Our teaching and research customers separate DNA fragments in flat agarose gels lying under buffer.
We need a horizontal gel electrophoresis tank for the bench, complete with what forms the sample wells and the cables to a power supply: 3,000 a year.

1. It takes a gel of 150 x 150 mm nominal, 5 mm thick. The gel must lift out on its carrier and be viewed on it over a UV table.
2. One gel takes at least 100 samples. At their deepest setting the wells hold samples of 15, 25 and 35 µl. With a single row, samples can run at least 110 mm.
3. Wells never break through the gel. Users can change their depth by at least 1.5 mm.
4. No more than 500 ml of buffer covers the gel by 3 mm. A mark shows the highest fill.
5. Runs last up to 90 minutes at 90 to 150 V DC and 30 W at most, with 4 to 10 V/cm between electrodes. Buffer stays below 60 °C.
6. The customer's supply has 4 mm sockets for shrouded plugs, 19 mm deep, and stands up to 0.8 m away.
7. Opening the cover cuts the voltage before a 12 mm finger can enter. No live metal may then be within a finger's reach.
8. The cover cannot be fitted so that polarity reverses. It opens with 5 to 30 N, and the gel stays visible while it is closed.
9. Exposed contacts and cable connections survive a 30 N sideways knock.
10. Footprint without cables is at most 300 x 200 mm. With cables fitted, it works under a shelf 200 mm above the bench.
11. Filled and loaded, it weighs at most 2 kg.
12. It does not leak, and gas from the electrodes escapes.
13. Everything that is washed stands water at 60 °C with mild detergent.

## Design

**What the brief fixes**

The gel sets the plan, and the finger rule sets the cover. At 30 W and 90 V the current is at most 30/90 = 0.33 A, so the conductors can be small. The hard cases are opening the cover with the supply on, a 30 N knock on a contact, and heat in half a litre of buffer.

**A raised gel between two wells**

The gel lies in a loose tray on a platform. A deep well at each end holds an electrode. The wires are 200 mm apart, which gives 90/20 = 4.5 V/cm to 150/20 = 7.5 V/cm.

| Choice | Taken | Alternative | Why it loses |
|---|---|---|---|
| Tank body | one moulding | bonded sheet | puts glued seams under buffer |
| Platform | hollow arch, 132 mm long and 26 mm high | solid block | adds 13.2 x 16.4 x 2.6 cm x 1.18 g/cm³ = 0.66 kg, for 2.3 kg filled |
| Electrodes | hung from the rim | terminals through the end walls | each hole below the buffer needs a seal |
| Contact depth | 6.3 mm | the full 19 mm | the skirt overlaps the rim by 12.5 mm, so the cover would stand 6.5 mm clear with the contacts still touching; a 5° tilt adds 157 x 0.087 = 14 mm at the front, which lets a finger in |
| Well formers | six separate combs | one six-row comb | cannot make the single long run |

About 350 ml fills the wells and reaches the top of a 5 mm gel. The free surface above it is about 310 cm², so the remaining 150 ml stands 5 mm deep. The fill line is 11.5 mm above the gel and 3.5 mm below the lowest point of the rim.

**Electrodes that never pierce the tank**

Each end has a ledge outside the well. A cassette sits on it, located by two dowels and held by one M4 screw from below. Its plate hangs 52 mm into the well. Platinum wire of 0.2 mm runs along a guarded gutter at the plate's foot, wound on a peg at each end. The rising leg is sleeved in PTFE, so current leaves from the bottom run. Above the buffer, two washers clamp the wire under a 4 mm terminal plug, whose stud goes into a brass insert in a closed boss.

**A lid that is the switch**

The cables end in sockets carried by the lid, so lifting the lid opens the circuit. After 6.3 mm of level lift the plugs are clear of the sockets, and the skirt still hangs 12.5 - 6.3 = 6.2 mm below the rim.

Both sockets lie along the rear edge. If the lid is turned round, the plugs meet its closed top and hold that edge 22 mm high, unconnected.

Each plug has four spring leaves, 0.48 mm thick. Eight leaves x 2.6 N x 0.22 friction = 4.6 N, and the lid weighs 2.1 N, so a straight lift takes 6.7 N. Thumbs press on fixed posts that come up through the lid while fingers lift the skirt. The ledges' end walls are left out over 110 mm so that the fingers catch only the lid.

People will also lift the front first. Four sloping ribs inside the rear skirt then ride up the cassettes' edges and push the sockets off. The plugs' spring barrels stand on 3 mm necks so that the lid can rock, and each socket's mouth floats 0.5 mm in its grip.

With the lid off, the live sockets sit 13 mm inside the grips behind a 5 mm throat.

**Tray and combs**

The tray has lugs that slide down 35° notches in the long rims, from up to 8 mm off centre. Further off, it stands more than 5 mm high and the lid will not close. Its ends are open, so the user tapes them for casting.

Seven slots at 20 mm pitch take six combs. Each comb has 20 teeth, 5.4 mm wide. Blades of 1, 1.5 and 2 mm, set 4 mm into the gel, make wells of 5.4 x 4 x thickness = 22, 32 and 43 µl. A loose blade hangs on its screws with its teeth 1 mm above the tray floor and slides up 2 mm. Two thumbscrews clamp it.

**Materials and processes at 3,000 a year**

Five-figure runs of combs and thousands of each large piece justify moulds. Walls are about 3 mm, with 1° of draft on the main faces.

| Piece | Material | Process | What it asks of the shape |
|---|---|---|---|
| Tank | clear acrylic | injection moulding, fill line engraved | ledges open below, even walls |
| Tray | clear acrylic, UV-transmitting grade | injection moulding | slots open upward |
| Cassettes | PC | one mould, two colours; screw boss tapped | cored post, gutter along the pull |
| Lid | PC | injection moulding, bosses tapped | rebate open upward |
| Pane | acrylic | laser-cut sheet | one thickness |
| Comb backs | PVC | injection moulding, tapped | 5 mm for thread |
| Blades | PC | injection moulding | flat, round slot roots |
| Grips | PA6 | injection moulding | split on the axis, a core from each end |
| Boots | TPU | overmoulding | socket rim shuts off the melt |
| Lid sockets | brass C360, gold plated | turning | all round about one axis |
| Labels | PVC film | die cutting | rounded corners |

Bought parts are the feet, screws, inserts, washers, terminal plugs with their springs, platinum wire, PTFE sleeving, cable and the supply plugs with retracting sleeves.

**Order of assembly**

1. Stick the feet to the tank.
2. Set the insert in each cassette, sleeve and wind the wire, and clamp it under the terminal plug.
3. Lower the cassettes onto the ledges and screw them from below.
4. Place the tray, then the assembled combs.
5. Solder each cable to its socket, slide the grip over and mould the boot on.
6. Bond the pane into the lid, add the labels and screw in the grips.
7. Close the lid and fit the supply plugs. Test continuity, insulation and disconnection.

**Check against the brief**

| Need | Verdict |
|---|---|
| 1 Gel | Met: 150 mm wide and 149.5 mm long at the floor. UV transmission depends on the acrylic grade and is to be tested. |
| 2 Samples | Met: 120 samples; 22, 32 and 43 µl at full depth; 130 mm run from the first slot. Raising a blade fully halves its well. |
| 3 Well depth | Met: 1 mm of gel below at the lowest setting, 2 mm of adjustment. |
| 4 Buffer | Met: about 440 ml gives 3 mm of cover. |
| 5 Field and heat | Field met, 4.5 to 7.5 V/cm. Temperature to be tested: 30 W over about 0.11 m² at 8 W/m²K is a rise of some 34 K, so about 55 °C in a room at 21 °C, and no margin left at 26 °C. The buyer must name the hottest room; if the buffer reaches 60 °C there within 90 minutes, the tank needs more cooling surface. |
| 6 Supply | Met: 4 mm plugs, whose sleeves draw back 18 mm for the 19 mm sockets; about 1.22 m of free cable at each. With the supply 0.8 m from either end, the far cable must span 0.8 + 0.25 = 1.05 m, which leaves 0.17 m for its drop to the bench. Cables of 0.97 m would reach only a supply behind the tank. |
| 7 Cut-off | Met for a level lift: the skirt still hangs 6.2 mm below the rim, and a 12 mm finger cannot enter the grips' 8 mm mouths. Tilted, I estimate a front gap of 5 to 7.5 mm at disconnection; to be tested. A gap of 12 mm would call for a deeper skirt. |
| 8 Cover | Polarity and view met: the window is 147 mm wide and at least 150 mm long. Whether warm buffer fogs it is to be tested; if so, the pane needs an anti-fog coating. Opening force to be tested: 6.7 N straight up, or 4.6 x 2/3 + 2.1 = 5.2 N if friction is a third lower. If friction is high, leaves of 4.8 N would take an estimated 48 + 2.1 = 50 N at the posts; these take 48 x 2.6/4.8 + 2.1 = 28 N. Leaves of 2.4 N would be too soft, with 4.9 N straight up at the lower friction. Lifted by its front edge, the lid starts to tip at only (4.6 x 8.5 + 2.1 x 78) / 165 = 1.2 N; whether the ribs raise that to 5 N before the contacts part is not known. If they do not, the lid needs a catch at the front, and the pull at the posts must be worked out again. The margins are thin, so all three pulls and the contact resistance must be measured. |
| 9 Knocks | To be tested. Plug core, 2.5 mm thick and 11.5 mm below the tip: 30 x 11.5 / 1.53 = 225 MPa, which needs hard brass. Grip at its groove, hit 30 mm higher: 30 x 30 / 52 = 17 MPa. A steady 30 N push to the rear there also tips the lid open: 30 x 53 = 1,600 N mm, against 4.6 x 8.5 + 2.1 x 78 = 200 N mm from contacts and weight. A catch would make opening harder still, so I ask the buyer: may such a push open the lid and stop the run, if nothing breaks? |
| 10 Space | Met: 265 x 175 mm; grips and boots reach 138 mm, leaving 62 mm for the cable's bend. To open, the lid must rise 41 mm to pass the plugs, which leaves 62 - 41 = 21 mm. The cable is 2.9 mm thick; bent to a radius of five times that, it takes 14.5 + 1.5 = 16 mm. Boots 8 mm taller would leave 13 mm, and the tank would have to be drawn forward first. |
| 11 Mass | Met by estimate: 1.0 kg dry + 0.5 buffer + 0.1 gel = 1.6 kg, or about 1.8 kg if filled to the line. |
| 12 Leaks, gas | Met: no hole opens into the wells; gas leaves over the rim and under the unsealed skirt. |
| 13 Washing | To be tested on the comb backs, because rigid PVC has the least margin at 60 °C; if they warp, they must be moulded in PC. Acrylic softens only near 90 °C and PC near 130 °C. |

Three more weaknesses stay open. Alcohol crazes the acrylic, so it must not be used for cleaning, and the instructions must say so. Closing the lid takes about 3 N beside the cables but an estimated 8 N at the posts, so they must also show where to press. The tank has no fuse of its own and relies on the supply's limit, which the buyer must confirm.

The design cannot be released until the buyer has named the hottest room, confirmed the supply's limit and said yes to the question under need 9, and every test still open in the table has been passed.

design.py (build123d, millimetres) builds the pieces and their assembly, and ends with product, the parts list, where each made piece names the folder of its shop programs. Its other words: bodies: what moves as one, the first standing still; joins: how the copies of a body hold; joints: a tree, each at 0 in the pose drawn; after: joints that move first; holds_by: the pair that keeps a setting, or hand, or load; flexible: thin and springy; stops: copies that meet at the end of a range; order: each copy with the way it comes from, and how far; show: about six seconds of the product at work; comes_out: pulls right out; beside: lies by the product; bends: pressed aside as the other moves; yearly: how many are made in a year; spec: the ratings, loads, sizes and flows of such a product; harnesses: wires and cables with their ends, holds and runs, cut to length; fills: oil, gas, sand, potting or vacuum in a vessel, not drawn. Part 1 of 2:

FILE: design.py
"""Horizontal gel electrophoresis tank for 150 x 150 gels, with tray, six combs, interlocking lid and leads."""
from math import cos, radians, sin, tan

from build123d import *


DRAFT, RIB_DRAFT = 1, 0.6
SLOPE = tan(radians(DRAFT))
WALL = 3
EDGE_BREAK, ROOT_R = 0.6, 0.8
UP = (Align.CENTER, Align.CENTER, Align.MIN)
DOWN = (Align.CENTER, Align.CENTER, Align.MAX)

# Tank
TANK_L, TANK_W, TANK_H = 217, 164, 58  # at the rim
TANK_R, TANK_EDGE_R = 4.5, 3
ARCH_L, ARCH_H, ARCH_DRAFT = 132, 26, 2
LEDGE_L, LEDGE_H, LEDGE_R = 257, 13, 4  # under the lid's ends
FINGER_W = 110  # the ledges' end walls are left out here, so that fingers hook the lid alone
NOTCH_L, NOTCH_DEPTH, NOTCH_FLANK = 10, 6, 35  # a flared notch in each long rim
FILL_X, FILL_L, FILL_Z, FILL_W, FILL_DEPTH = -74, 21, 48.5, 0.8, 0.2  # the fill line, engraved after moulding
FOOT_D, FOOT_END_D, FOOT_H, FOOT_X, FOOT_Y = 10, 8.4, 3, 86, 68
FOOT_RING_D, FOOT_RING_BORE, FOOT_RING_H = 16, 12, 1

# Electrode cassette
POST_X, PLUG_Y = 116.5, 69.5
FLANGE_T, FLANGE_R = 4, 1
PLATE_W, PLATE_H, PLATE_GAP = 154, 52, 1.5
LIP_W, LIP_H = 1, 2
GUARD_T, GUARD_H, PEG_GAP, PEG_H = 1.2, 1.5, 2, 6  # the wire's gutter, and a peg at each end of it
POST_W, POST_L, POST_H, POST_WALL, POST_R = 17.5, 25.5, 12.5, 2.2, 1.5
RING_D, RING_BORE, RING_H, RING_NOTCH, SEAT_H = 17, 13, 3, 1.6, 0.5
SCREW_BOSS_D, TAP_DEPTH = 8.4, 9.1
DOWEL_D, DOWEL_H, DOWEL_PLAY, DOWEL_SLOT, INSERT_DEPTH = 10, 5, 0.2, 11, 7.5
WIRE_D, WIRE_EYE_R, WIRE_HOLE = 0.2, 3.2, 1.2
WIRE_Z, WIRE_TURNS, WIRE_PITCH = -49.4, 3, 0.6
TUBE_D, TUBE_BORE = 0.9, 0.3

# M4 hardware
M4, M4_PITCH, M4_CORE, M4_CLEAR = 4, 0.7, 3.3, 4.5
INSERT_D, INSERT_L = 5, 6  # the hole, into which the larger knurl is melted
WASHER_D, WASHER_BORE, WASHER_T = 9, 4.3, 0.8
SCREW_L, SCREW_HEAD_D, SCREW_HEAD_H, SCREW_HEAD_R = 10, 8, 3.1, 1.5
CROSS_L, CROSS_W, CROSS_DEPTH = 4.4, 1, 2
SCREW_SEAT_D, SCREW_SEAT_H = 9, 1

# Terminal: a 4 mm banana plug whose short sprung barrel stands on a neck, so that it rocks in its socket
PIN_L, PIN_FOOT_D, PIN_FOOT_H, PIN_NECK_D, PIN_CORE_D, PIN_HEAD, PIN_HEAD_D = 20, 4, 3, 3, 2.5, 0.9, 3.4
COLLAR_AF, COLLAR_H, STUD_L = 8, 2.5, 8
BARREL_D, BARREL_L, BARREL_RING, BARREL_PLAY = 4.25, 10.5, 1, 0.1
LEAVES, LEAF_T, LEAF_GAP, LEAF_ROOM, CROWN_L = 4, 0.48, 0.4, 0.3, 4

# Lid socket: a 4 mm socket, 19 deep. It sits high in the grip, beyond a fingertip's reach,
# and leaves the plug while the skirt still covers the rim
SOCKET_BORE, SOCKET_DEPTH, SOCKET_MOUTH, SOCKET_CONE = 4, 19, 5, 60
SOCKET_DRILL, SOCKET_DRILLED = 3.8, 19.7
SOCKET_D, SOCKET_L, SOCKET_RECESS = 5.6, 22.5, 13
SOCKET_RIM_D, SOCKET_RIM_T, SOCKET_FLOAT = 7, 1, 0.5  # it pivots on its rim, and its mouth finds the plug
CUP_D, CUP_BORE, CUP_L, CUP_DEPTH = 3.2, 1.6, 5, 4

# Lid
LID_L, LID_W, LID_H, LID_TOP = 265, 175, 23, 3.5
LID_R, LID_EDGE_R = 8, 4
POST_PLAY, POST_FLARE = 0.5, 12
RAMP_Y, RAMP_H, RAMP_ANGLE, RAMP_T, RAMP_PITCH = 80, 8, 30, 1.8, 10
BOSS_D, BOSS_H = 17, 4
WINDOW_W, WINDOW_WAIST, WINDOW_ARC_R, WINDOW_R = 147, 150, 125, 4
PANE_T, PANE_LAP, PANE_PLAY = 2, 5, 0.4
LABEL_SIDE, LABEL_R, LABEL_T, LABEL_X, LABEL_Y = 27, 1.5, 0.2, 114.5, -70.5

# Lead grip
GRIP_THREAD, GRIP_PITCH, GRIP_NOSE = 12, 1, 5  # M12 x 1, five turns
GRIP_FLANGE_D, GRIP_FLANGE_T, GRIP_STEP_D, GRIP_STEP_H = 18, 2, 13.5, 3
GRIP_ROOT_D, GRIP_D, GRIP_NECK_D, GRIP_TOP_D = 11.5, 9.5, 7.6, 5.4
GRIP_SEAM_Z, GRIP_BELLY_Z, GRIP_NECK_Z, GRIP_H = 16, 38, 46, 62  # low enough to lift the lid under a shelf
GROOVES, GROOVE_PITCH, GROOVE_DEPTH = 7, 2.2, 0.4
FLUTES, FLUTE_L, FLUTE_Z, FLUTE_R, FLUTE_END_R, FLUTE_DEPTH = 6, 19, 31, 3, 2.5, 0.4
GRIP_DENT, GRIP_DENT_Z, GRIP_TURN = (0.8, 3, 1.6), 19.5, -45
GRIP_MOUTH_D, GRIP_THROAT_L, GRIP_ROOM_D = 8, 2, 7.2
BOOT_Z, KEY_Z, KEY_L, KEY_W = 41, 35, 5, 2  # the soft boot begins here, and is keyed through a slot in the grip
LEAD_D, LEAD_R = 2.9, 33

# Gel tray
GEL_L, GEL_W, TRAY_H = 150, 150, 34.5
TRAY_LIP_H, TRAY_R = 3.5, 1
LUG_Y, LUG_PLAY = 81, 0.4
SLOTS, SLOT_PITCH, SLOT_W, SLOT_DEPTH = 7, 20, 5.4, 15

# Combs
BACK_L, BACK_H, BACK_T, BACK_R = 156, 15, 5, 1
BLADE_L, BLADE_H, BLADE_SHOULDER = 149.4, 29.5, 15
TEETH, TOOTH_PITCH, TOOTH_GAP, TOOTH_L = 20, 7.4, 2, 12
SCALLOP_R, SCALLOP_DEPTH = 3, 0.8
BLADE_T = {"White": 1, "Red": 1.5, "Blue": 2}
BLADE_TRAVEL = 2  # upward; a loose blade hangs on its screws with its teeth 1 above the floor
COMBS = ["White", "Blue", "Red", "Blue", "Red", "White"]
THUMB_Y, THUMB_DROP = 40.5, 7
THUMB_D, THUMB_H, THUMB_SLOT, THUMB_TAPER, THUMB_R = 8, 6, 1, 0.2, 1
THUMB_L = 6  # 4 to 5 of thread in the back, which holds more than the nylon shank bears

# Supply plug: a 4 mm plug with a retracting sleeve, measured from its tip; its springs are left undrawn
JACK_PIN_D, JACK_TIP_L, JACK_TIP_R = 4, 3, 1.2
JACK_PIN_L, JACK_GLAND, JACK_BORE = 52, 68, 6.8
SLEEVE_D, SLEEVE_BORE, SLEEVE_L, SLEEVE_TRAVEL = 6.6, 4.6, 22, 18
JACK_NOSE, JACK_GUARD, JACK_SHOULDER, JACK_NECK, JACK_L = 19, 41, 63, 73, 78
JACK_BARREL_D, JACK_GUARD_D, JACK_GUARD_T, JACK_D, JACK_NECK_D = 9.5, 15.5, 2, 11, 6.5
JACK_RINGS, JACK_NECK_RINGS, JACK_CHAMFER = (46, 49, 52, 62), (74, 76), 0.5
JACK_LATCH, JACK_LATCH_HOLE = 59.5, (2, 3.5, 1.2)

# Heights above the bench, and sizes that follow from others
RIM_Z = FOOT_H + TANK_H
TRAY_Z = FOOT_H + ARCH_H + WALL
COMB_Z = TRAY_Z + TRAY_H - SLOT_DEPTH + BACK_H
LID_Z = RIM_Z + FLANGE_T + RING_H + LID_TOP - LID_H
GRIP_Z = LID_Z + LID_H + BOSS_H
SOCKET_Z = GRIP_Z - GRIP_NOSE + SOCKET_RECESS
SEAT_Z = RIM_Z + FLANGE_T + SEAT_H
EYE_Z = FLANGE_T + SEAT_H + WASHER_T + WIRE_D / 2
PIN_Z = SEAT_Z + 2 * WASHER_T + WIRE_D
BARREL_Z = COLLAR_H + PIN_L - PIN_HEAD - BARREL_PLAY - BARREL_L
FILL_Y = (TANK_H - FILL_Z) * SLOPE - TANK_W / 2
PLATE_BACK = TANK_L / 2 - WALL - PLATE_GAP - POST_X
PLATE_FRONT = PLATE_BACK - WALL
WIRE_X, WIRE_Y = PLATE_BACK + PLATE_GAP / 2, PLUG_Y + WIRE_EYE_R
PEG_Y = WIRE_Y + WIRE_D / 2
SLOT_X = [(i - (SLOTS - 1) / 2) * SLOT_PITCH for i in range(SLOTS)]


def facing_down(z):
    return Plane((0, 0, z), x_dir=(1, 0, 0), z_dir=(0, 0, -1))


def at_height(builder, z):
    return builder.edges().filter_by_position(Axis.Z, z - 0.01, z + 0.01)


def turned(*outline):
    """A round solid about z from its (diameter, z) outline."""
    with BuildPart() as part:
        with BuildSketch(Plane.XZ):
            Polygon(*[(d / 2, z) for d, z in outline], align=None)
        revolve(axis=Axis.Z)
    return part.part


def oval(width, length, z0, z1, draft=DRAFT):
    """An oval plug that narrows from z0 to z1."""
    with BuildPart() as part:
        for z in (z0, z1):
            lean = (z - z0) * tan(radians(draft))
            with BuildSketch(Plane.XY.offset(z)):
                Ellipse(length / 2 - lean, width / 2 - lean, rotation=90)
        loft()
    return part.part


def wedge(z0, z1):
    """The section of the rim's notches and the tray's lugs, right across the tank."""
    half = NOTCH_L / 2 + (z1 - z0) / tan(radians(NOTCH_FLANK))
    with BuildPart() as part:
        with BuildSketch(Plane.XZ):
            Polygon((-NOTCH_L / 2, z0), (NOTCH_L / 2, z0), (half, z1), (-half, z1), align=None)
        extrude(amount=TANK_W, both=True)
    return part.part


def tub(inset):
    """The outside of the wells and platform, or with an inset their inside."""
    with BuildPart() as form:
        with BuildSketch(facing_down(TANK_H)):
            Rectangle(TANK_L - 2 * inset, TANK_W - 2 * inset)
        extrude(amount=TANK_H - inset, taper=DRAFT)
        with BuildSketch(Plane.XZ):
            Trapezoid(ARCH_L + 2 * inset, ARCH_H + inset, 90 - ARCH_DRAFT, align=(Align.CENTER, Align.MIN))
        extrude(amount=TANK_W, both=True, mode=Mode.SUBTRACT)
        fillet(form.edges().filter_by(Axis.Y).group_by(Axis.Z)[1], TANK_R + inset)
        fillet(form.edges().filter_by(Axis.Y).group_by(Axis.Z)[0], TANK_R - inset)
        sides = form.faces().sort_by(Axis.Y)
        fillet([e for e in sides[0].edges() + sides[-1].edges() if e.center().Z < TANK_H - 1], ROOT_R if inset else TANK_EDGE_R)
    return form.part


def make_tank(engraved=True):
    with BuildPart() as tank:
        with BuildSketch(facing_down(TANK_H)):
            RectangleRounded(LEDGE_L, TANK_W, LEDGE_R)
        extrude(amount=LEDGE_H, taper=DRAFT)
        add(tub(0))
        add(tub(WALL), mode=Mode.SUBTRACT)
        # The ledges are hollow underneath, with a counterbored hole for the cassette screw
        inner, outer = TANK_L / 2, LEDGE_L / 2 - WALL
        with BuildPart(mode=Mode.SUBTRACT) as hollows:
            with BuildSketch(Plane.XY.offset(TANK_H - LEDGE_H)):
                with GridLocations(inner + outer, 0, 2, 1):
                    RectangleRounded(outer - inner, TANK_W - 2 * WALL, WALL / 2)
            extrude(amount=LEDGE_H - WALL, taper=DRAFT)
            fillet(at_height(hollows, TANK_H - WALL), ROOT_R)
        with Locations(facing_down(TANK_H - WALL)), GridLocations(2 * POST_X, 0, 2, 1):
            CounterBoreHole(M4_CLEAR / 2, SCREW_SEAT_D / 2, SCREW_SEAT_H, WALL)
        # The cassette's dowel under the plug has a round hole, the other a slot
        with BuildSketch(Plane.XY.offset(TANK_H)):
            with Locations((POST_X, PLUG_Y), (-POST_X, PLUG_Y)):
                Circle((DOWEL_D + DOWEL_PLAY) / 2)
            with Locations((POST_X, -PLUG_Y), (-POST_X, -PLUG_Y)):
                SlotOverall(DOWEL_SLOT, DOWEL_D + DOWEL_PLAY, rotation=90)
        extrude(amount=-WALL, mode=Mode.SUBTRACT)
        with BuildSketch(Plane.XY.offset(TANK_H - LEDGE_H)):
            with GridLocations(LEDGE_L, 0, 2, 1):
                Rectangle(4 * WALL, FINGER_W)
        extrude(amount=LEDGE_H - WALL, taper=DRAFT, mode=Mode.SUBTRACT)
        add(wedge(TANK_H - NOTCH_DEPTH, TANK_H), mode=Mode.SUBTRACT)
        with BuildSketch(facing_down(0)):
            with GridLocations(2 * FOOT_X, 2 * FOOT_Y, 2, 2):
                Circle(FOOT_RING_D / 2)
                Circle(FOOT_RING_BORE / 2, mode=Mode.SUBTRACT)
        extrude(amount=FOOT_RING_H)
        if engraved:
            with BuildSketch(Plane.XZ.offset(-FILL_Y)):
                with Locations((FILL_X, FILL_Z)):
                    SlotOverall(FILL_L, FILL_W)
            extrude(amount=FILL_DEPTH, both=True, mode=Mode.SUBTRACT)
    return tank.part


def make_foot():
    return turned((0, 0), (0, -FOOT_H), (FOOT_END_D, -FOOT_H), (FOOT_D, 0))


def make_cassette(tapped=True):
    """Origin under the flange on the post's axis; the plate leans with the tank's end wall."""
    flange_end, lip_z = LEDGE_L / 2 - POST_X, LIP_H - PLATE_H
    with BuildPart() as cassette:
        with BuildSketch():
            with Locations(((PLATE_FRONT + flange_end) / 2, 0)):
                RectangleRounded(flange_end - PLATE_FRONT, TANK_W, LEDGE_R)
        extrude(amount=FLANGE_T, taper=DRAFT)
        fillet(cassette.edges().group_by(Axis.Z)[-1], FLANGE_R)
        with BuildSketch(Plane.XZ):
            lean, foot = PLATE_H * SLOPE, PLATE_FRONT + lip_z * SLOPE
            Polygon((PLATE_FRONT, 0), (foot, lip_z), (foot - LIP_W, lip_z), (foot - LIP_W, -PLATE_H),
                    (PLATE_BACK - lean, -PLATE_H), (PLATE_BACK, 0), align=None)
        plate = extrude(amount=PLATE_W / 2, both=True, mode=Mode.PRIVATE)
        with BuildSketch(facing_down(0)):
            Rectangle(PLATE_W, PLATE_W)
        add(plate & extrude(amount=PLATE_H, taper=DRAFT, mode=Mode.PRIVATE))
        # A guard on the lip makes a gutter, open at the top and the ends; a gap at each end frees a peg for the wire
        with Locations((foot - LIP_W - GUARD_T / 2, 0, -PLATE_H)):
            Box(GUARD_T, 2 * (PEG_Y - PEG_GAP), LIP_H + GUARD_H, align=UP)
        with BuildSketch(Plane.XY.offset(-PLATE_H)):
            with Locations((foot, 0)), GridLocations(0, 2 * PEG_Y - PEG_GAP, 1, 2):
                Rectangle(4 * WALL, PEG_GAP + PEG_H * SLOPE)
        extrude(amount=PEG_H, taper=RIB_DRAFT, mode=Mode.SUBTRACT)
        # Thumb post, cored from below round the screw boss
        add(oval(POST_W, POST_L, FLANGE_T / 2, POST_H))
        fillet(cassette.edges(Select.NEW), ROOT_R)
        fillet(cassette.edges().group_by(Axis.Z)[-1], POST_R)
        room = POST_H - POST_WALL
        add(oval(POST_W - 2 * POST_WALL, POST_L - 2 * POST_WALL, 0, room), mode=Mode.SUBTRACT)
        Cone(SCREW_BOSS_D / 2, SCREW_BOSS_D / 2 + room * SLOPE, room, align=UP)
        Cone(M4_CORE / 2, M4_CORE / 2 - room * tan(radians(RIB_DRAFT)), room, align=UP, mode=Mode.SUBTRACT)
        # Two like terminal seats, so that one moulding serves both ends; their rings carry the lid
        with BuildSketch(Plane.XY.offset(FLANGE_T)):
            with GridLocations(0, 2 * PLUG_Y, 1, 2):
                Circle(RING_D / 2)
                Circle(RING_BORE / 2, mode=Mode.SUBTRACT)
            with Locations((-RING_D / 2, WIRE_Y), (-RING_D / 2, -WIRE_Y)):
                Rectangle(RING_D / 2, RING_NOTCH, mode=Mode.SUBTRACT)
        extrude(amount=RING_H)
        # Under each seat a closed boss shuts the insert in, and dowels the cassette to the ledge
        with GridLocations(0, 2 * PLUG_Y, 1, 2):
            Cylinder(RING_BORE / 2, FLANGE_T + SEAT_H, align=UP)
            Cone(DOWEL_D / 2 - DOWEL_H * SLOPE, DOWEL_D / 2, DOWEL_H, align=DOWN)
        fillet(at_height(cassette, -DOWEL_H), FLANGE_R)
        with Locations((0, PLUG_Y, FLANGE_T + SEAT_H), (0, -PLUG_Y, FLANGE_T + SEAT_H)):
            Cylinder(INSERT_D / 2, INSERT_DEPTH, align=DOWN, mode=Mode.SUBTRACT)
        with Locations((WIRE_X, WIRE_Y), (WIRE_X, -WIRE_Y)):
            Cylinder(WIRE_HOLE / 2, FLANGE_T, align=UP, mode=Mode.SUBTRACT)
        if tapped:
            Cylinder(M4 / 2, TAP_DEPTH, align=UP, mode=Mode.SUBTRACT)
    return cassette.part


def winding(side):
    """The corners of the wire's turns round one peg, from the gutter upward."""
    front, back, outer = PLATE_FRONT - WIRE_D / 2, PLATE_BACK + WIRE_D / 2, PLATE_W / 2 + WIRE_D / 2
    corners = []
    for i in range(4 * WIRE_TURNS - 1):
        z = WIRE_Z + i * WIRE_PITCH / 4
        x, y = [(front, outer + z * SLOPE), (back, outer + z * SLOPE), (back, WIRE_Y), (front, WIRE_Y)][i % 4]
        corners.append((x + z * SLOPE, side * y, z))
    return corners


def make_electrode(side):
    """Platinum wire: an eye round the stud, down behind the plate, wound on one peg, taut along the gutter, and wound on the other."""
    *near, (_, y, z) = winding(side)
    with BuildPart() as wire:
        with BuildLine() as path:
            Polyline((0, y, EYE_Z), (WIRE_X + EYE_Z * SLOPE, y, EYE_Z), (WIRE_X + z * SLOPE, y, z), *reversed(near), *winding(-side))
            ThreePointArc((0, y, EYE_Z), (0, side * (PLUG_Y - WIRE_EYE_R), EYE_Z), (-WIRE_EYE_R, side * PLUG_Y, EYE_Z))
        with BuildSketch(Plane(path.wire() @ 0, z_dir=path.wire() % 0)):
            Circle(WIRE_D / 2)
        sweep(path=path.wire(), transition=Transition.RIGHT)
    return wire.part


def make_wire_tube():
    top, end = FLANGE_T + SEAT_H, WIRE_Z + WIRE_TURNS * WIRE_PITCH
    return turned((TUBE_BORE, top), (TUBE_BORE, end), (TUBE_D, end), (TUBE_D, top))


def make_terminal_plug():
    """Origin under the collar. The spring is captive between the neck and the head."""
    tip, foot = COLLAR_H + PIN_L, COLLAR_H + PIN_FOOT_H
    with BuildPart() as plug:
        add(turned((0, -STUD_L), (M4, -STUD_L), (PIN_FOOT_D, foot), (PIN_NECK_D, foot + PIN_FOOT_D - PIN_NECK_D), (PIN_NECK_D, BARREL_Z),
                   (PIN_CORE_D, BARREL_Z), (PIN_CORE_D, BARREL_Z + BARREL_RING), (PIN_CORE_D - 2 * LEAF_ROOM, tip - PIN_HEAD),
                   (PIN_HEAD_D, tip - PIN_HEAD), (PIN_HEAD_D, tip), (0, tip)))
        fillet(plug.edges().group_by(Axis.Z)[-1], EDGE_BREAK)
        with BuildSketch():
            RegularPolygon(COLLAR_AF / 2, 6, major_radius=False)
        extrude(amount=COLLAR_H)
    return plug.part


def make_contact_spring():
    """Leaves rise from a ring and end in a ball-like crown. Drawn free: each presses on the socket with 2.6 N, and the tapered core stops overbending."""
    bore, stem = PIN_CORE_D / 2, PIN_CORE_D / 2 + LEAF_T
    with BuildPart() as spring:
        with BuildSketch(Plane.XZ):
            with BuildLine():
                ThreePointArc((stem, BARREL_L - CROWN_L), (BARREL_D / 2, BARREL_L - CROWN_L / 2), (stem, BARREL_L))
                Polyline((stem, BARREL_L), (bore, BARREL_L), (bore, 0), (stem, 0), (stem, BARREL_L - CROWN_L))
            make_face()
        revolve(axis=Axis.Z)
        with Locations((0, 0, BARREL_RING)), PolarLocations(BARREL_D / 2, LEAVES):
            Box(PIN_CORE_D, LEAF_GAP, BARREL_L, align=UP, mode=Mode.SUBTRACT)
    return spring.part


def make_terminal_insert():
    return turned((M4, 0), (M4, -INSERT_L), (INSERT_D, -INSERT_L), (INSERT_D, 0))


def make_terminal_washer():
    return turned((WASHER_BORE, 0), (WASHER_D, 0), (WASHER_D, WASHER_T), (WASHER_BORE, WASHER_T))


def make_cassette_screw():
    with BuildPart() as screw:
        Cylinder(SCREW_HEAD_D / 2, SCREW_HEAD_H, align=UP)
        fillet(screw.edges().group_by(Axis.Z)[-1], SCREW_HEAD_R)
        with Locations((0, 0, SCREW_HEAD_H)), PolarLocations(0, 2, angular_range=180):
            Box(CROSS_L, CROSS_W, CROSS_DEPTH, align=DOWN, mode=Mode.SUBTRACT)
        Cylinder(M4 / 2, SCREW_L, align=DOWN)
    return screw.part


def window(grow):
    """The lid's opening, with ends that curve inward, grown all round."""
    with BuildSketch() as outline:
        Rectangle(LID_L, WINDOW_W + 2 * grow)
        with GridLocations(WINDOW_WAIST + 2 * WINDOW_ARC_R, 0, 2, 1):
            Circle(WINDOW_ARC_R - grow, mode=Mode.SUBTRACT)
        fillet(outline.vertices(), WINDOW_R + grow)
    return outline.sketch


def make_lid(hole=GRIP_THREAD):
    """Origin in the plane of the skirt's edge."""
    with BuildPart() as lid:
        with BuildSketch():
            RectangleRounded(LID_L, LID_W, LID_R)
        extrude(amount=LID_H, taper=DRAFT)
        fillet(lid.edges().group_by(Axis.Z)[-1], LID_EDGE_R)
        with BuildPart(mode=Mode.SUBTRACT) as room:
            with BuildSketch():
                RectangleRounded(LID_L - 2 * WALL, LID_W - 2 * WALL, LID_R - WALL)
            extrude(amount=LID_H - LID_TOP, taper=DRAFT)
            fillet(room.edges().group_by(Axis.Z)[-1], WALL / 2)
        with BuildSketch(Plane.XY.offset(LID_H)):
            add(window(PANE_LAP + PANE_PLAY))
        extrude(amount=-PANE_T, mode=Mode.SUBTRACT)
        with BuildSketch(Plane.XY.offset(LID_H)):
            add(window(0))
        extrude(amount=-LID_TOP, mode=Mode.SUBTRACT)
        # The post holes flare downward, to find the posts and to clear them when the lid tilts
        ceiling, play = LID_H - LID_TOP, POST_PLAY + LID_TOP * tan(radians(POST_FLARE))
        with GridLocations(2 * POST_X, 0, 2, 1):
            add(oval(POST_W + 2 * play, POST_L + 2 * play, ceiling, LID_H, POST_FLARE), mode=Mode.SUBTRACT)
        # Sloping ribs behind the bosses ride up the cassettes' edges, and prise the sockets off if the front rises first
        foot = RAMP_Y + RAMP_H * tan(radians(RAMP_ANGLE))
        with BuildSketch(*[Plane.YZ.offset(x + step) for x in (POST_X, -POST_X) for step in (RAMP_PITCH / 2, -RAMP_PITCH / 2)]):
            Polygon((RAMP_Y, ceiling), (foot, ceiling - RAMP_H), (foot, ceiling), align=None)
        extrude(amount=RAMP_T / 2, both=True)
        with Locations((POST_X, PLUG_Y, LID_H), (-POST_X, PLUG_Y, LID_H)):
            Cone(BOSS_D / 2, BOSS_D / 2 - BOSS_H * SLOPE, BOSS_H, align=UP)
            Cylinder(hole / 2, LID_H, mode=Mode.SUBTRACT)
        fillet(at_height(lid, LID_H).filter_by(GeomType.CIRCLE).filter_by(lambda e: e.is_closed), ROOT_R)
    return lid.part


def make_pane():
    with BuildPart() as pane:
        with BuildSketch():
            add(window(PANE_LAP))
        extrude(amount=PANE_T)
    return pane.part


def make_label():
    with BuildPart() as label:
        with BuildSketch() as outline:
            RegularPolygon(LABEL_SIDE / 2 / cos(radians(30)), 3, rotation=90)
            fillet(outline.vertices(), LABEL_R)
        extrude(amount=LABEL_T)
    return label.part


def grip_cores():
    """From below: a funnel that ends in a throat, on which the socket stands. From above: the room in which it floats, and its rim's seat."""
    floor = SOCKET_RECESS - GRIP_NOSE
    return (turned((0, -GRIP_NOSE), (GRIP_MOUTH_D, -GRIP_NOSE), (SOCKET_MOUTH, floor - GRIP_THROAT_L), (SOCKET_MOUTH, floor), (0, floor)),
            turned((0, floor), (SOCKET_D + 2 * SOCKET_FLOAT, floor), (SOCKET_RIM_D, floor + SOCKET_L - SOCKET_RIM_T),
                   (SOCKET_RIM_D, floor + SOCKET_L), (GRIP_ROOM_D, BOOT_Z), (0, BOOT_Z)))


def grip_form():
    """The outside of grip and boot together. Origin under the flange."""
    with BuildPart() as grip:
        with BuildSketch(Plane.XZ) as outline:
            with BuildLine():
                Polyline((GRIP_NECK_D / 2, GRIP_NECK_Z), (GRIP_TOP_D / 2, GRIP_H), (0, GRIP_H), (0, -GRIP_NOSE), (GRIP_THREAD / 2, -GRIP_NOSE),
                         (GRIP_THREAD / 2, 0), (GRIP_FLANGE_D / 2, 0), (GRIP_FLANGE_D / 2, GRIP_FLANGE_T), (GRIP_STEP_D / 2, GRIP_FLANGE_T),
                         (GRIP_STEP_D / 2, GRIP_STEP_H), (GRIP_ROOT_D / 2, GRIP_STEP_H))
                TangentArc((GRIP_D / 2, GRIP_SEAM_Z), (GRIP_ROOT_D / 2, GRIP_STEP_H), tangent=(0, -1))
                Line((GRIP_D / 2, GRIP_SEAM_Z), (GRIP_D / 2, GRIP_BELLY_Z))
                TangentArc((GRIP_D / 2, GRIP_BELLY_Z), (GRIP_NECK_D / 2, GRIP_NECK_Z), tangent=(0, 1))
            make_face()
            fillet(outline.vertices().group_by(Axis.X)[-1], EDGE_BREAK)
            taper = (GRIP_NECK_D - GRIP_TOP_D) / 2 / (GRIP_H - GRIP_NECK_Z)
            ribs = [(GRIP_TOP_D / 2 + taper * i * GROOVE_PITCH, GRIP_H - i * GROOVE_PITCH) for i in range(1, GROOVES + 1)]
            with Locations(*ribs, ((GRIP_D + GROOVE_DEPTH) / 2, GRIP_SEAM_Z)):
                RegularPolygon(GROOVE_DEPTH, 6, mode=Mode.SUBTRACT)
        revolve(axis=Axis.Z)
        with BuildPart(mode=Mode.PRIVATE) as flute:
            Cylinder(FLUTE_R, FLUTE_L)
            fillet(flute.edges().filter_by(GeomType.CIRCLE), FLUTE_END_R)
        with Locations((0, 0, FLUTE_Z)), PolarLocations(GRIP_D / 2 + FLUTE_R - FLUTE_DEPTH, FLUTES):
            add(flute.part, mode=Mode.SUBTRACT)
        with Locations((GRIP_D / 2, 0, GRIP_DENT_Z)):
            Box(*GRIP_DENT, mode=Mode.SUBTRACT)
    return grip.part


def boot_room():
    """What the boot takes of the outside: all above the grip, and the key."""
    with BuildPart() as room:
        with Locations((0, 0, BOOT_Z)):
            Cylinder(GRIP_D, GRIP_H, align=UP)
        with BuildSketch(Plane.YZ):
            with Locations((0, KEY_Z)):
                SlotOverall(KEY_L, KEY_W, rotation=90)
        extrude(amount=-GRIP_D)
    return room.part


def make_grip():
    """The rigid part, which screws into the lid and shuts the socket in."""
    with BuildPart() as grip:
        add(grip_form())
        add([boot_room(), *grip_cores()], mode=Mode.SUBTRACT)
    return grip.part


def make_boot():
    """Moulded onto the lead and into the grip, down to the socket's rim: it anchors the lead and bends with it."""
    rim = SOCKET_RECESS - GRIP_NOSE + SOCKET_L
    with BuildPart() as boot:
        add(grip_form())
        add(boot_room(), mode=Mode.INTERSECT)
        add(turned((0, rim), (SOCKET_RIM_D, rim), (GRIP_ROOM_D, BOOT_Z), (0, BOOT_Z)))
        add(turned((0, rim), (CUP_D, rim), (CUP_D, rim + CUP_L), (LEAD_D, rim + CUP_L), (LEAD_D, GRIP_H), (0, GRIP_H)), mode=Mode.SUBTRACT)
    return boot.part


def make_lid_socket():
    """Origin at the mouth."""
    top, rim, point = SOCKET_L + CUP_L, SOCKET_L - SOCKET_RIM_T, tan(radians(31)) / 2
    lead_in = (SOCKET_MOUTH - SOCKET_BORE) / 2 / tan(radians(SOCKET_CONE / 2))
    return turned((SOCKET_MOUTH, 0), (SOCKET_D, 0), (SOCKET_D, rim), (SOCKET_RIM_D, rim), (SOCKET_RIM_D, SOCKET_L),
                  (CUP_D, SOCKET_L), (CUP_D, top), (CUP_BORE, top), (CUP_BORE, top - CUP_DEPTH),
                  (0, top - CUP_DEPTH - CUP_BORE * point), (0, SOCKET_DRILLED + SOCKET_DRILL * point), (SOCKET_DRILL, SOCKET_DRILLED),
                  (SOCKET_DRILL, SOCKET_DEPTH), (SOCKET_BORE, SOCKET_DEPTH), (SOCKET_BORE, lead_in))


def tray_form():
    """The tray's outside: a block with a lip that reaches over each rim of the tank, and under it a lug for the rim's notch."""
    base, neck = GEL_W / 2 + WALL, TRAY_H - TRAY_LIP_H
    half = [(base, 0), (base + neck * SLOPE, neck), (TANK_W / 2 - TRAY_LIP_H * SLOPE, neck), (TANK_W / 2, TRAY_H)]
    with BuildPart() as form:
        with BuildSketch(Plane.YZ):
            Polygon(*half, *[(-y, z) for y, z in reversed(half)], align=None)
        extrude(amount=GEL_L, both=True)
        with BuildSketch(facing_down(TRAY_H)):
            Rectangle(GEL_L + TRAY_H * SLOPE, 2 * TANK_W)
        extrude(amount=TRAY_H, taper=DRAFT, mode=Mode.INTERSECT)
        fillet(form.edges().group_by(Axis.Z)[0].filter_by(Axis.X), TRAY_R)
        with BuildSketch(facing_down(neck)):
            Rectangle(GEL_L, 2 * LUG_Y)
        add(extrude(amount=neck, taper=DRAFT, mode=Mode.PRIVATE) & wedge(RIM_Z - NOTCH_DEPTH + LUG_PLAY - TRAY_Z, neck))
    return form.part


def make_tray():
    with BuildPart() as tray:
        add(tray_form())
        with BuildSketch(facing_down(TRAY_H)):
            Rectangle(2 * GEL_L, GEL_W + 2 * (TRAY_H - WALL) * SLOPE)
        extrude(amount=TRAY_H - WALL, taper=DRAFT, mode=Mode.SUBTRACT)
        fillet(at_height(tray, WALL).filter_by(Axis.X), ROOT_R)
        with BuildSketch(facing_down(TRAY_H)):
            with GridLocations(SLOT_PITCH, 0, SLOTS, 1):
                Rectangle(SLOT_W + SLOT_DEPTH * SLOPE, 2 * TANK_W)
        extrude(amount=SLOT_DEPTH, taper=RIB_DRAFT, mode=Mode.SUBTRACT)
    return tray.part


def make_comb_back(hole=M4):
    """Lies flat: x along it, its top edge on y = 0, the blade's side up."""
    with BuildPart() as back:
        with BuildSketch(facing_down(BACK_T)):
            RectangleRounded(BACK_L, BACK_H, BACK_R, align=(Align.CENTER, Align.MIN))
        extrude(amount=BACK_T, taper=RIB_DRAFT)
        with Locations((THUMB_Y, -THUMB_DROP, BACK_T), (-THUMB_Y, -THUMB_DROP, BACK_T)):
            Hole(hole / 2)
    return back.part


def make_blade(colour):
    """Lies flat like the back."""
    with BuildPart() as blade:
        with BuildSketch():
            Rectangle(BLADE_L, BLADE_SHOULDER, align=(Align.CENTER, Align.MAX))
            Rectangle(TEETH * TOOTH_PITCH - TOOTH_GAP, BLADE_H, align=(Align.CENTER, Align.MAX))
            with Locations((0, -BLADE_H)), GridLocations(TOOTH_PITCH, 0, TEETH - 1, 1):
                SlotOverall(2 * TOOTH_L, TOOTH_GAP, rotation=90, mode=Mode.SUBTRACT)
            with Locations((0, SCALLOP_R - SCALLOP_DEPTH)), GridLocations(TOOTH_PITCH, 0, TEETH, 1):
                Circle(SCALLOP_R, mode=Mode.SUBTRACT)
            with Locations((THUMB_Y, -THUMB_DROP), (-THUMB_Y, -THUMB_DROP)):
                SlotOverall(M4 + BLADE_TRAVEL, M4_CLEAR, rotation=90, mode=Mode.SUBTRACT)
        extrude(amount=BLADE_T[colour])
    return blade.part


def make_thumbscrew():
    with BuildPart() as screw:
        Cone(THUMB_D / 2 + THUMB_TAPER, THUMB_D / 2 - THUMB_TAPER, THUMB_H, align=UP)
        fillet(screw.edges().group_by(Axis.Z)[-1], THUMB_R)
        with Locations((0, 0, THUMB_H)):
            Box(THUMB_SLOT, 2 * THUMB_D, 2 * THUMB_SLOT, mode=Mode.SUBTRACT)
        Cylinder(M4 / 2, THUMB_L, align=DOWN)
    return screw.part


def make_supply_plug():
    floor, guard = SLEEVE_L + SLEEVE_TRAVEL, JACK_GUARD + JACK_GUARD_T
    body = [(JACK_PIN_D, floor), (JACK_BORE, floor), (JACK_BORE, JACK_NOSE), (JACK_BARREL_D - 2 * JACK_CHAMFER, JACK_NOSE),
            (JACK_BARREL_D, JACK_NOSE + JACK_CHAMFER), (JACK_BARREL_D, JACK_GUARD), (JACK_GUARD_D, JACK_GUARD), (JACK_GUARD_D, guard),
            (JACK_D, guard), (JACK_D, JACK_SHOULDER), (JACK_NECK_D, JACK_NECK), (JACK_NECK_D, JACK_L), (LEAD_D, JACK_L),
            (LEAD_D, JACK_GLAND), (JACK_PIN_D, JACK_GLAND)]
    with BuildPart() as plug:
        with BuildSketch(Plane.XZ) as outline:
            Polygon(*[(d / 2, z) for d, z in body], align=None)
            fillet(outline.vertices().group_by(Axis.X)[-1], EDGE_BREAK)
            with Locations(*[(JACK_D / 2, z) for z in JACK_RINGS], *[(JACK_NECK_D / 2, z) for z in JACK_NECK_RINGS]):
                RegularPolygon(GROOVE_DEPTH, 6, mode=Mode.SUBTRACT)
        revolve(axis=Axis.Z)
        with Locations((0, 0, JACK_LATCH)), PolarLocations(JACK_D / 2, 2):
            Box(*JACK_LATCH_HOLE, mode=Mode.SUBTRACT)
    return plug.part


def make_supply_pin():
    return turned((0, JACK_TIP_L), (JACK_PIN_D, JACK_TIP_L), (JACK_PIN_D, JACK_PIN_L), (0, JACK_PIN_L))


def make_supply_tip():
    with BuildPart() as tip:
        Cylinder(JACK_PIN_D / 2, JACK_TIP_L, align=UP)
        fillet(tip.edges().group_by(Axis.Z)[0], JACK_TIP_R)
    return tip.part


def make_supply_sleeve():
    return turned((SLEEVE_BORE, 0), (SLEEVE_D, 0), (SLEEVE_D, SLEEVE_L), (SLEEVE_BORE, SLEEVE_L))

# Places. The red end (+x, anode) comes first, the black end (-x, cathode) second.
SIDES = {"Red": 1, "Black": -1}
ENDS = [Location((s * POST_X, 0, RIM_Z), (0, 0, 90 - 90 * s)) for s in SIDES.values()]
TERMINALS = [Pos(s * POST_X, PLUG_Y) for s in SIDES.values()]
GRIPS = [at * Pos(0, 0, GRIP_Z) * Rot(0, 0, GRIP_TURN) for at in TERMINALS]
BACKS = [Plane.YZ.location * Pos(0, COMB_Z, x - BACK_T / 2) for x in SLOT_X[:len(COMBS)]]
HUNG = Pos(0, -BLADE_TRAVEL / 2, BACK_T)
JACKS = [Pos(x, y, JACK_GUARD_D / 2) * Rot(0, 0, heading) * Rot(0, 90, 0) * Rot(0, 0, roll)
         for x, y, heading, roll in [(187, -8.5, 81, -45), (-169.6, 299.5, 254, 45)]]

if __name__ == "__main__":
    cassette, grip, supply_plug, foot, tube = make_cassette(), make_grip(), make_supply_plug(), make_foot(), make_wire_tube()
    plug, insert, washer, screw = make_terminal_plug(), make_terminal_insert(), make_terminal_washer(), make_cassette_screw()
    back, thumbscrew, label, socket = make_comb_back(), make_thumbscrew(), make_label(), make_lid_socket()
    pin, tip, sleeve, spring = make_supply_pin(), make_supply_tip(), make_supply_sleeve(), make_contact_spring()
    boot, blades = make_boot(), {colour: make_blade(colour) for colour in BLADE_T}
    assembly = Compound(children=[
        Pos(0, 0, FOOT_H) * make_tank(),  # Tank-1
        *[Pos(x, y, FOOT_H) * foot for x in (FOOT_X, -FOOT_X) for y in (FOOT_Y, -FOOT_Y)],  # Foot
        ENDS[0] * cassette,  # Red cassette-1
        ENDS[1] * cassette,  # Black cassette-1
        *[end * Pos(0, 0, SCREW_SEAT_H - WALL) * Rot(180, 0, 0) * screw for end in ENDS],  # Cassette screw
        ENDS[0] * make_electrode(1),  # Anode wire-1
        ENDS[1] * make_electrode(-1),  # Cathode wire-1
        *[end * Pos(WIRE_X, s * WIRE_Y) * Rot(0, DRAFT, 0) * tube for end, s in zip(ENDS, SIDES.values())],  # Wire tube
        *[at * Pos(0, 0, SEAT_Z) * insert for at in TERMINALS],  # Terminal insert
        *[at * Pos(0, 0, z) * washer for at in TERMINALS for z in (SEAT_Z, PIN_Z - WASHER_T)],  # Terminal washer
        *[at * Pos(0, 0, PIN_Z) * plug for at in TERMINALS],  # Terminal plug
        *[at * Pos(0, 0, PIN_Z + BARREL_Z) * spring for at in TERMINALS],  # Contact spring
        Pos(0, 0, TRAY_Z) * make_tray(),  # Gel tray-1
        *[at * back for at in BACKS],  # Comb back
        *[at * HUNG * blades[c] for at, c in zip(BACKS, COMBS) if c == "White"],  # White blade
        *[at * HUNG * blades[c] for at, c in zip(BACKS, COMBS) if c == "Red"],  # Red blade
        *[at * HUNG * blades[c] for at, c in zip(BACKS, COMBS) if c == "Blue"],  # Blue blade
        *[at * Pos(y, -THUMB_DROP, BACK_T + BLADE_T[c]) * thumbscrew for at, c in zip(BACKS, COMBS) for y in (-THUMB_Y, THUMB_Y)],  # Thumbscrew
        Pos(0, 0, LID_Z) * make_lid(),  # Lid-1
        Pos(0, 0, LID_Z + LID_H - PANE_T) * make_pane(),  # Pane-1
        *[Pos(x, LABEL_Y, LID_Z + LID_H) * label for x in (LABEL_X, -LABEL_X)],  # Warning label
        GRIPS[0] * grip,  # Red grip-1
        GRIPS[1] * grip,  # Black grip-1
        GRIPS[0] * boot,  # Red boot-1
        GRIPS[1] * boot,  # Black boot-1
        *[at * Pos(0, 0, SOCKET_Z) * socket for at in TERMINALS],  # Lid socket
        JACKS[0] * supply_plug,  # Red supply plug-1
        JACKS[1] * supply_plug,  # Black supply plug-1
        *[at * pin for at in JACKS],  # Supply pin
        *[at * tip for at in JACKS],  # Supply pin tip
        *[at * sleeve for at in JACKS],  # Supply sleeve
    ])

X, Z, BELOW = [1, 0, 0], [0, 0, 1], [0, 0, -1]
LID_LIFT, TRAY_LIFT, COMB_LIFT, LOOSE, UNSCREWED = 80, 40, 35, 180, 8 * 360
BLADE = {n: f"{c} blade-{COMBS[:n].count(c)}" for n, c in enumerate(COMBS, 1)}
THUMBS = {n: [f"Thumbscrew-{2 * n - 1}", f"Thumbscrew-{2 * n}"] for n in BLADE}
LAST = len(COMBS)
COMB_OUT = {"lid": LID_LIFT, f"comb {LAST}": COMB_LIFT}
SCREWS, CLAMP = dict(zip(("front screw", "rear screw"), THUMBS[LAST])), [THUMBS[LAST][0], BLADE[LAST]]
POLES = [(1, "Red", "Anode"), (2, "Black", "Cathode")]


def point(place, *local):
    return [round(v, 2) for v in (place * Pos(*local)).position]


def axis(place):
    return [round(v, 4) for v in place.z_axis.direction]


def lead(n, colour, length, bow, centre, start, end):
    """A lead: out of the grip, down in a bow, clockwise round a coil on the bench, and into the supply plug."""
    angles = range(start, end, -45)
    radii = [LEAD_R + LEAD_D * 1.1 * ((start - a) / 360 - 1) for a in angles]
    coil = [[round(centre[0] + r * cos(radians(a)), 1), round(centre[1] + r * sin(radians(a)), 1), LEAD_D / 2] for a, r in zip(angles, radii)]
    return {"name": f"{colour} lead", "after": f"Lid socket-{n}",
            "ends": {"lid": {"on": f"Lid socket-{n}", "by": "solder", "at": point(TERMINALS[n - 1], 0, 0, SOCKET_Z + SOCKET_L + CUP_L), "out": Z},
                     "supply": {"on": f"Supply pin-{n}", "by": "solder", "at": point(JACKS[n - 1], 0, 0, JACK_PIN_L), "out": axis(JACKS[n - 1])}},
            "holds": {"boot": {"by": f"{colour} boot-1", "after": f"{colour} boot-1", "at": point(GRIPS[n - 1], 0, 0, GRIP_H - 2), "along": Z},
                      "neck": {"by": f"{colour} supply plug-1", "at": point(JACKS[n - 1], 0, 0, JACK_NECK), "along": axis(JACKS[n - 1])}},
            "runs": [["lid", 23.5, "boot", length, *bow, *coil, "neck", 20, "supply"]],
            "wires": [["HV+" if colour == "Red" else "HV-", "lid.1", "supply.1", f"1 mm2 600 V flex {colour.lower()}", 0.5]]}


def act(name, joint, start, end, grip, at, hold, by, curve, source="worked"):
    return {"act": name, "joint": joint, "from": start, "to": end, "grip": grip, "at": at, "hold": hold, "by": by, "curve": curve, "source": source}


def cassette_steps(n, colour, pole):
    return {"group": f"{colour} end", "steps": [
        {"put": [f"{colour} cassette-1"]},
        {"put": [f"Terminal insert-{n}"], "from": Z, "travel": 15},
        {"put": [f"Terminal washer-{2 * n - 1}"], "from": Z, "travel": 15},
        {"put": [f"Wire tube-{n}"], "from": [SIDES[colour] * SLOPE, 0, 1], "travel": 65},
        {"put": [f"{pole} wire-1"], "in_place": "threaded"},
        {"put": [f"Terminal washer-{2 * n}"], "from": Z, "travel": 15},
        {"put": [f"Terminal plug-{n}", f"Contact spring-{n}"], "from": Z, "travel": 20}]}


def comb_steps(n):
    return {"group": f"comb {n}", "steps": [
        {"put": [f"Comb back-{n}"]},
        {"put": [BLADE[n]], "from": X, "travel": 10},
        {"put": THUMBS[n], "from": X, "travel": 10}]}


def lead_steps(n, colour):
    """The lead is soldered to the bare socket, the grip goes over it from below, and the boot is moulded onto all three."""
    return {"group": f"{colour} lead", "steps": [
        {"put": [f"Lid socket-{n}"]},
        {"put": [f"{colour} grip-1"], "from": BELOW, "travel": 40},
        {"put": [f"{colour} boot-1"], "from": Z, "travel": 20}]}


LID_THREADS = [{"male": False, "d": GRIP_THREAD, "pitch": GRIP_PITCH, "from": [x, PLUG_Y, LID_H + BOSS_H], "to": [x, PLUG_Y, LID_H - LID_TOP]}
               for x in (POST_X, -POST_X)]
GRIP_THREADS = [{"male": True, "d": GRIP_THREAD, "pitch": GRIP_PITCH, "from": [0, 0, 0], "to": [0, 0, -GRIP_NOSE]}]
CONTACTS = [[f"Contact spring-{n}", f"Lid socket-{n}"] for n in (1, 2)]
LID_GRIP = [(LID_L - WALL) / 2, 0, LID_Z]  # fingers under the skirt, thumb on the post
LID_PRESS = [POST_X, PLUG_Y - POST_L, LID_Z + LID_H]  # beside the lead; pressed at the posts, the lid takes well over twice the force
TRAY_GRIP = [SLOT_X[-1] - 8, -(GEL_W + WALL) / 2, TRAY_Z + TRAY_H]  # one hand on each wall
COMB_GRIP, BLADE_GRIP = point(BACKS[0], 0, -4, 0), point(BACKS[-1] * HUNG, TOOTH_PITCH / 2, 6 - BLADE_H, BLADE_T["White"])
THUMB_GRIP = point(BACKS[-1], -THUMB_Y, THUMB_D / 2 - THUMB_DROP, BACK_T + BLADE_T["White"] + THUMB_H / 2)
BANANA = "4 mm banana plug with sprung barrel and M4 stud, gold plated"
SUPPLY_PLUG = "4 mm plug with retracting sleeve, 600 V"
product = {
    "name": "Horizontal gel electrophoresis tank",
    "yearly": 3000,
    "pieces": {
        "Tank": {"folder": "tank", "material": "acrylic", "finish": "clear"},
        "Foot": {"bought": "FOOT 10x3", "finish": "clear"},
        "Red cassette": {"folder": "cassette", "material": "PC", "finish": "#d8202a plastic"},
        "Black cassette": {"folder": "cassette", "material": "PC", "finish": "black plastic"},
        "Cassette screw": {"bought": "ISO7045 M4x10", "material": "PA6", "finish": "white plastic"},
        "Anode wire": {"bought": "platinum wire 0.2 mm", "material": "platinum", "finish": "chrome", "flexible": True},
        "Cathode wire": {"bought": "platinum wire 0.2 mm", "material": "platinum", "finish": "chrome", "flexible": True},
        "Wire tube": {"bought": "PTFE sleeving 0.3 x 0.9", "material": "PTFE", "finish": "white plastic", "grams": 0.06, "flexible": True},
        "Terminal insert": {"bought": "INSERT M4x6", "material": "brass"},
        "Terminal washer": {"bought": "ISO7089 M4", "material": "stainless steel 316"},
        "Terminal plug": {"bought": BANANA, "material": "brass", "finish": "gold", "grams": 3.2,
                          "threads": [{"male": True, "d": M4, "pitch": M4_PITCH, "from": [0, 0, 0], "to": [0, 0, -STUD_L]}]},
        "Contact spring": {"bought": BANANA, "material": "beryllium copper", "finish": "gold", "grams": 0.4, "flexible": True},
        "Gel tray": {"folder": "tray", "material": "acrylic", "finish": "clear"},
        "Comb back": {"folder": "comb_back", "material": "PVC", "finish": "white plastic"},
        "White blade": {"folder": "white_blade", "material": "PC", "finish": "white plastic"},
        "Red blade": {"folder": "red_blade", "material": "PC", "finish": "#d83a50 plastic"},
        "Blue blade": {"folder": "blue_blade", "material": "PC", "finish": "#3f6ad8 plastic"},
        "Thumbscrew": {"bought": "nylon thumbscrew M4 x 6", "material": "PA6", "finish": "#ebe8dc plastic", "grams": 0.4,
                       "threads": [{"male": True, "d": M4, "pitch": M4_PITCH, "from": [0, 0, 0], "to": [0, 0, -THUMB_L]}]},
        "Lid": {"folder": "lid", "material": "PC", "finish": "#4a14c0 translucent plastic", "threads": LID_THREADS},
        "Pane": {"folder": "pane", "material": "acrylic", "finish": "clear"},
        "Warning label": {"folder": "label", "material": "PVC", "finish": "#e8b818 plastic"},
        "Red grip": {"folder": "grip", "material": "PA6", "finish": "#d8202a plastic", "threads": GRIP_THREADS},
        "Black grip": {"folder": "grip", "material": "PA6", "finish": "black plastic", "threads": GRIP_THREADS},
        "Red boot": {"folder": "boot", "material": "TPU", "finish": "#d8202a plastic"},
        "Black boot": {"folder": "boot", "material": "TPU", "finish": "black plastic"},
        "Lid socket": {"folder": "lid_socket", "material": "brass C360", "finish": "gold"},
        "Red supply plug": {"bought": SUPPLY_PLUG, "material": "PA6", "finish": "#d8202a plastic", "grams": 5},
        "Black supply plug": {"bought": SUPPLY_PLUG, "material": "PA6", "finish": "black plastic", "grams": 5},
        "Supply pin": {"bought": SUPPLY_PLUG, "material": "brass", "finish": "nickel", "grams": 4},
        "Supply pin tip": {"bought": SUPPLY_PLUG, "material": "PA6", "finish": "#d8202a plastic", "grams": 0.05},
        "Supply sleeve": {"bought": SUPPLY_PLUG, "material": "PC", "finish": "clear", "grams": 0.5},
    },
    "bodies": {
        "frame": ["Tank-1"],
        "lid": ["Lid-1", "Pane-1", "Warning label-1", "Warning label-2", "Red grip-1", "Black grip-1", "Red boot-1", "Black boot-1",
                "Lid socket-1", "Lid socket-2"],
        "tray": ["Gel tray-1"],
        **{f"comb {n}": [f"Comb back-{n}", BLADE[n], *THUMBS[n]] for n in BLADE if n != LAST},
        f"comb {LAST}": [f"Comb back-{LAST}"],
        "blade": [BLADE[LAST]],
        **{joint: [screw] for joint, screw in SCREWS.items()},
        **{f"sleeve {n}": [f"Supply sleeve-{n}"] for n in (1, 2)},
    },
    "joins": [
        *[[f"Foot-{n}", "Tank-1", "glue"] for n in (1, 2, 3, 4)],
        ["Pane-1", "Lid-1", "glue"],
        *[[f"Warning label-{n}", "Lid-1", "glue"] for n in (1, 2)],
        *[[f"{colour} boot-1", insert, "overmould"] for n, colour, pole in POLES for insert in (f"{colour} grip-1", f"Lid socket-{n}")],
        *[[f"Terminal insert-{n}", f"{colour} cassette-1", "press"] for n, colour, pole in POLES],  # knurled and set with heat
        *[[f"{pole} wire-1", f"{colour} cassette-1", "tie"] for n, colour, pole in POLES],
    ],
    "joints": [
        {"name": "lid", "type": "slide", "on": "frame", "moves": "lid", "at": [0, PLUG_Y, SOCKET_Z], "axis": Z, "range": [0, LID_LIFT],
         "comes_out": True, "holds_by": ["Contact spring-1", "Lid socket-1"]},
        {"name": "tray", "type": "slide", "on": "frame", "moves": "tray", "at": [0, 0, TRAY_Z], "axis": Z, "range": [0, TRAY_LIFT],
         "comes_out": True, "holds_by": "hand", "after": {"lid": LID_LIFT}},
        *[{"name": f"comb {n}", "type": "slide", "on": "tray", "moves": f"comb {n}", "at": [SLOT_X[n - 1], 0, COMB_Z - BACK_H], "axis": Z,
           "range": [0, COMB_LIFT], "comes_out": True, "holds_by": "hand", "after": {"lid": LID_LIFT}} for n in BLADE],
        *[{"name": joint, "type": "screw", "on": f"comb {LAST}", "moves": joint, "at": point(BACKS[-1], y, -THUMB_DROP, BACK_T), "axis": X,
           "pitch": M4_PITCH, "range": [0, UNSCREWED], "comes_out": True, "after": COMB_OUT} for joint, y in zip(SCREWS, (-THUMB_Y, THUMB_Y))],
        {"name": "blade", "type": "slide", "on": f"comb {LAST}", "moves": "blade", "at": point(BACKS[-1], 0, -THUMB_DROP, BACK_T), "axis": Z,
         "range": [0, BLADE_TRAVEL], "after": COMB_OUT | {joint: LOOSE for joint in SCREWS}, "holds_by": CLAMP},
        *[{"name": f"sleeve {n}", "type": "slide", "on": "frame", "moves": f"sleeve {n}", "at": point(at, 0, 0, JACK_NOSE), "axis": axis(at),
           "range": [0, SLEEVE_TRAVEL]} for n, at in enumerate(JACKS, 1)],
    ],
    "stops": [
        {"joint": "lid", "at": 0, "between": ["Lid-1", "Red cassette-1"]},
        {"joint": "tray", "at": 0, "between": ["Gel tray-1", "Tank-1"]},
        *[{"joint": f"comb {n}", "at": 0, "between": [f"Comb back-{n}", "Gel tray-1"]} for n in BLADE],
        *[{"joint": joint, "at": 0, "between": [screw, BLADE[LAST]]} for joint, screw in SCREWS.items()],
        *[{"joint": "blade", "at": end, "between": CLAMP} for end in (0, BLADE_TRAVEL)],
    ],
    "bends": CONTACTS,
    "harnesses": [
        lead(1, "Red", 1225, [[114, 72, 144], [108, 77, 150], [99, 85, 151], [90, 93, 148], [83, 102, 133], [84, 110, 115], [91, 117, 94],
                             [106, 123, 74], [133, 127, 52], [162, 127, 30], [180, 120, 19], [191, 108, 11]], (158, 90), -45, -1400),
        lead(2, "Black", 1222, [[-119, 70, 144], [-128, 73, 152], [-141, 78, 154], [-157, 85, 146], [-171, 95, 123], [-176, 108, 92],
                               [-176, 125, 60], [-174, 148, 26], [-176, 178, 10]], (-152, 211), 180, -1210),
    ],
    "order": [
        {"put": ["Tank-1"]},
        {"put": [f"Foot-{n}" for n in (1, 2, 3, 4)], "from": BELOW, "travel": 10},
        *[step for pole in POLES for step in (cassette_steps(*pole), {"put": [f"@{pole[1]} end"], "from": Z, "travel": 60})],
        {"put": ["Cassette screw-1", "Cassette screw-2"], "from": BELOW, "travel": 60},
        {"put": ["Gel tray-1"], "from": Z, "travel": 60},
        *[step for n in BLADE for step in (comb_steps(n), {"put": [f"@comb {n}"], "from": Z, "travel": 60})],
        *[lead_steps(n, colour) for n, colour, pole in POLES],
        {"group": "lid", "steps": [
            {"put": ["Lid-1"]},
            {"put": ["Pane-1"], "from": Z, "travel": 10},
            {"put": ["Warning label-1", "Warning label-2"], "from": Z, "travel": 10},
            *[{"put": [f"@{colour} lead"], "from": Z, "travel": 10} for colour in SIDES]]},
        {"put": ["@lid"], "from": Z, "travel": LID_LIFT},
        *[{"put": [f"{colour} supply plug-1", f"Supply pin-{n}", f"Supply pin tip-{n}", f"Supply sleeve-{n}"], "from": Z, "travel": 200}
          for n, colour, pole in POLES],
    ],
    "show": [
        {"move": {"lid": LID_LIFT}, "seconds": 1.2},
        {"move": {f"comb {n}": COMB_LIFT for n in BLADE}, "seconds": 1},
        {"move": {f"comb {n}": 0 for n in BLADE}, "seconds": 0.8},
        {"move": {"tray": TRAY_LIFT}, "seconds": 0.8},
        {"move": {"tray": 0}, "seconds": 0.8},
        {"move": {"lid": 0}, "seconds": 1},
        {"move": {"sleeve 1": SLEEVE_TRAVEL, "sleeve 2": SLEEVE_TRAVEL}, "seconds": 0.6},
    ],
    "fills": [{"in": "Tank-1", "of": "water", "litres": 0.5}],  # buffer, a weak salt solution
    "beside": [f"{colour} supply plug-1" for colour in SIDES],
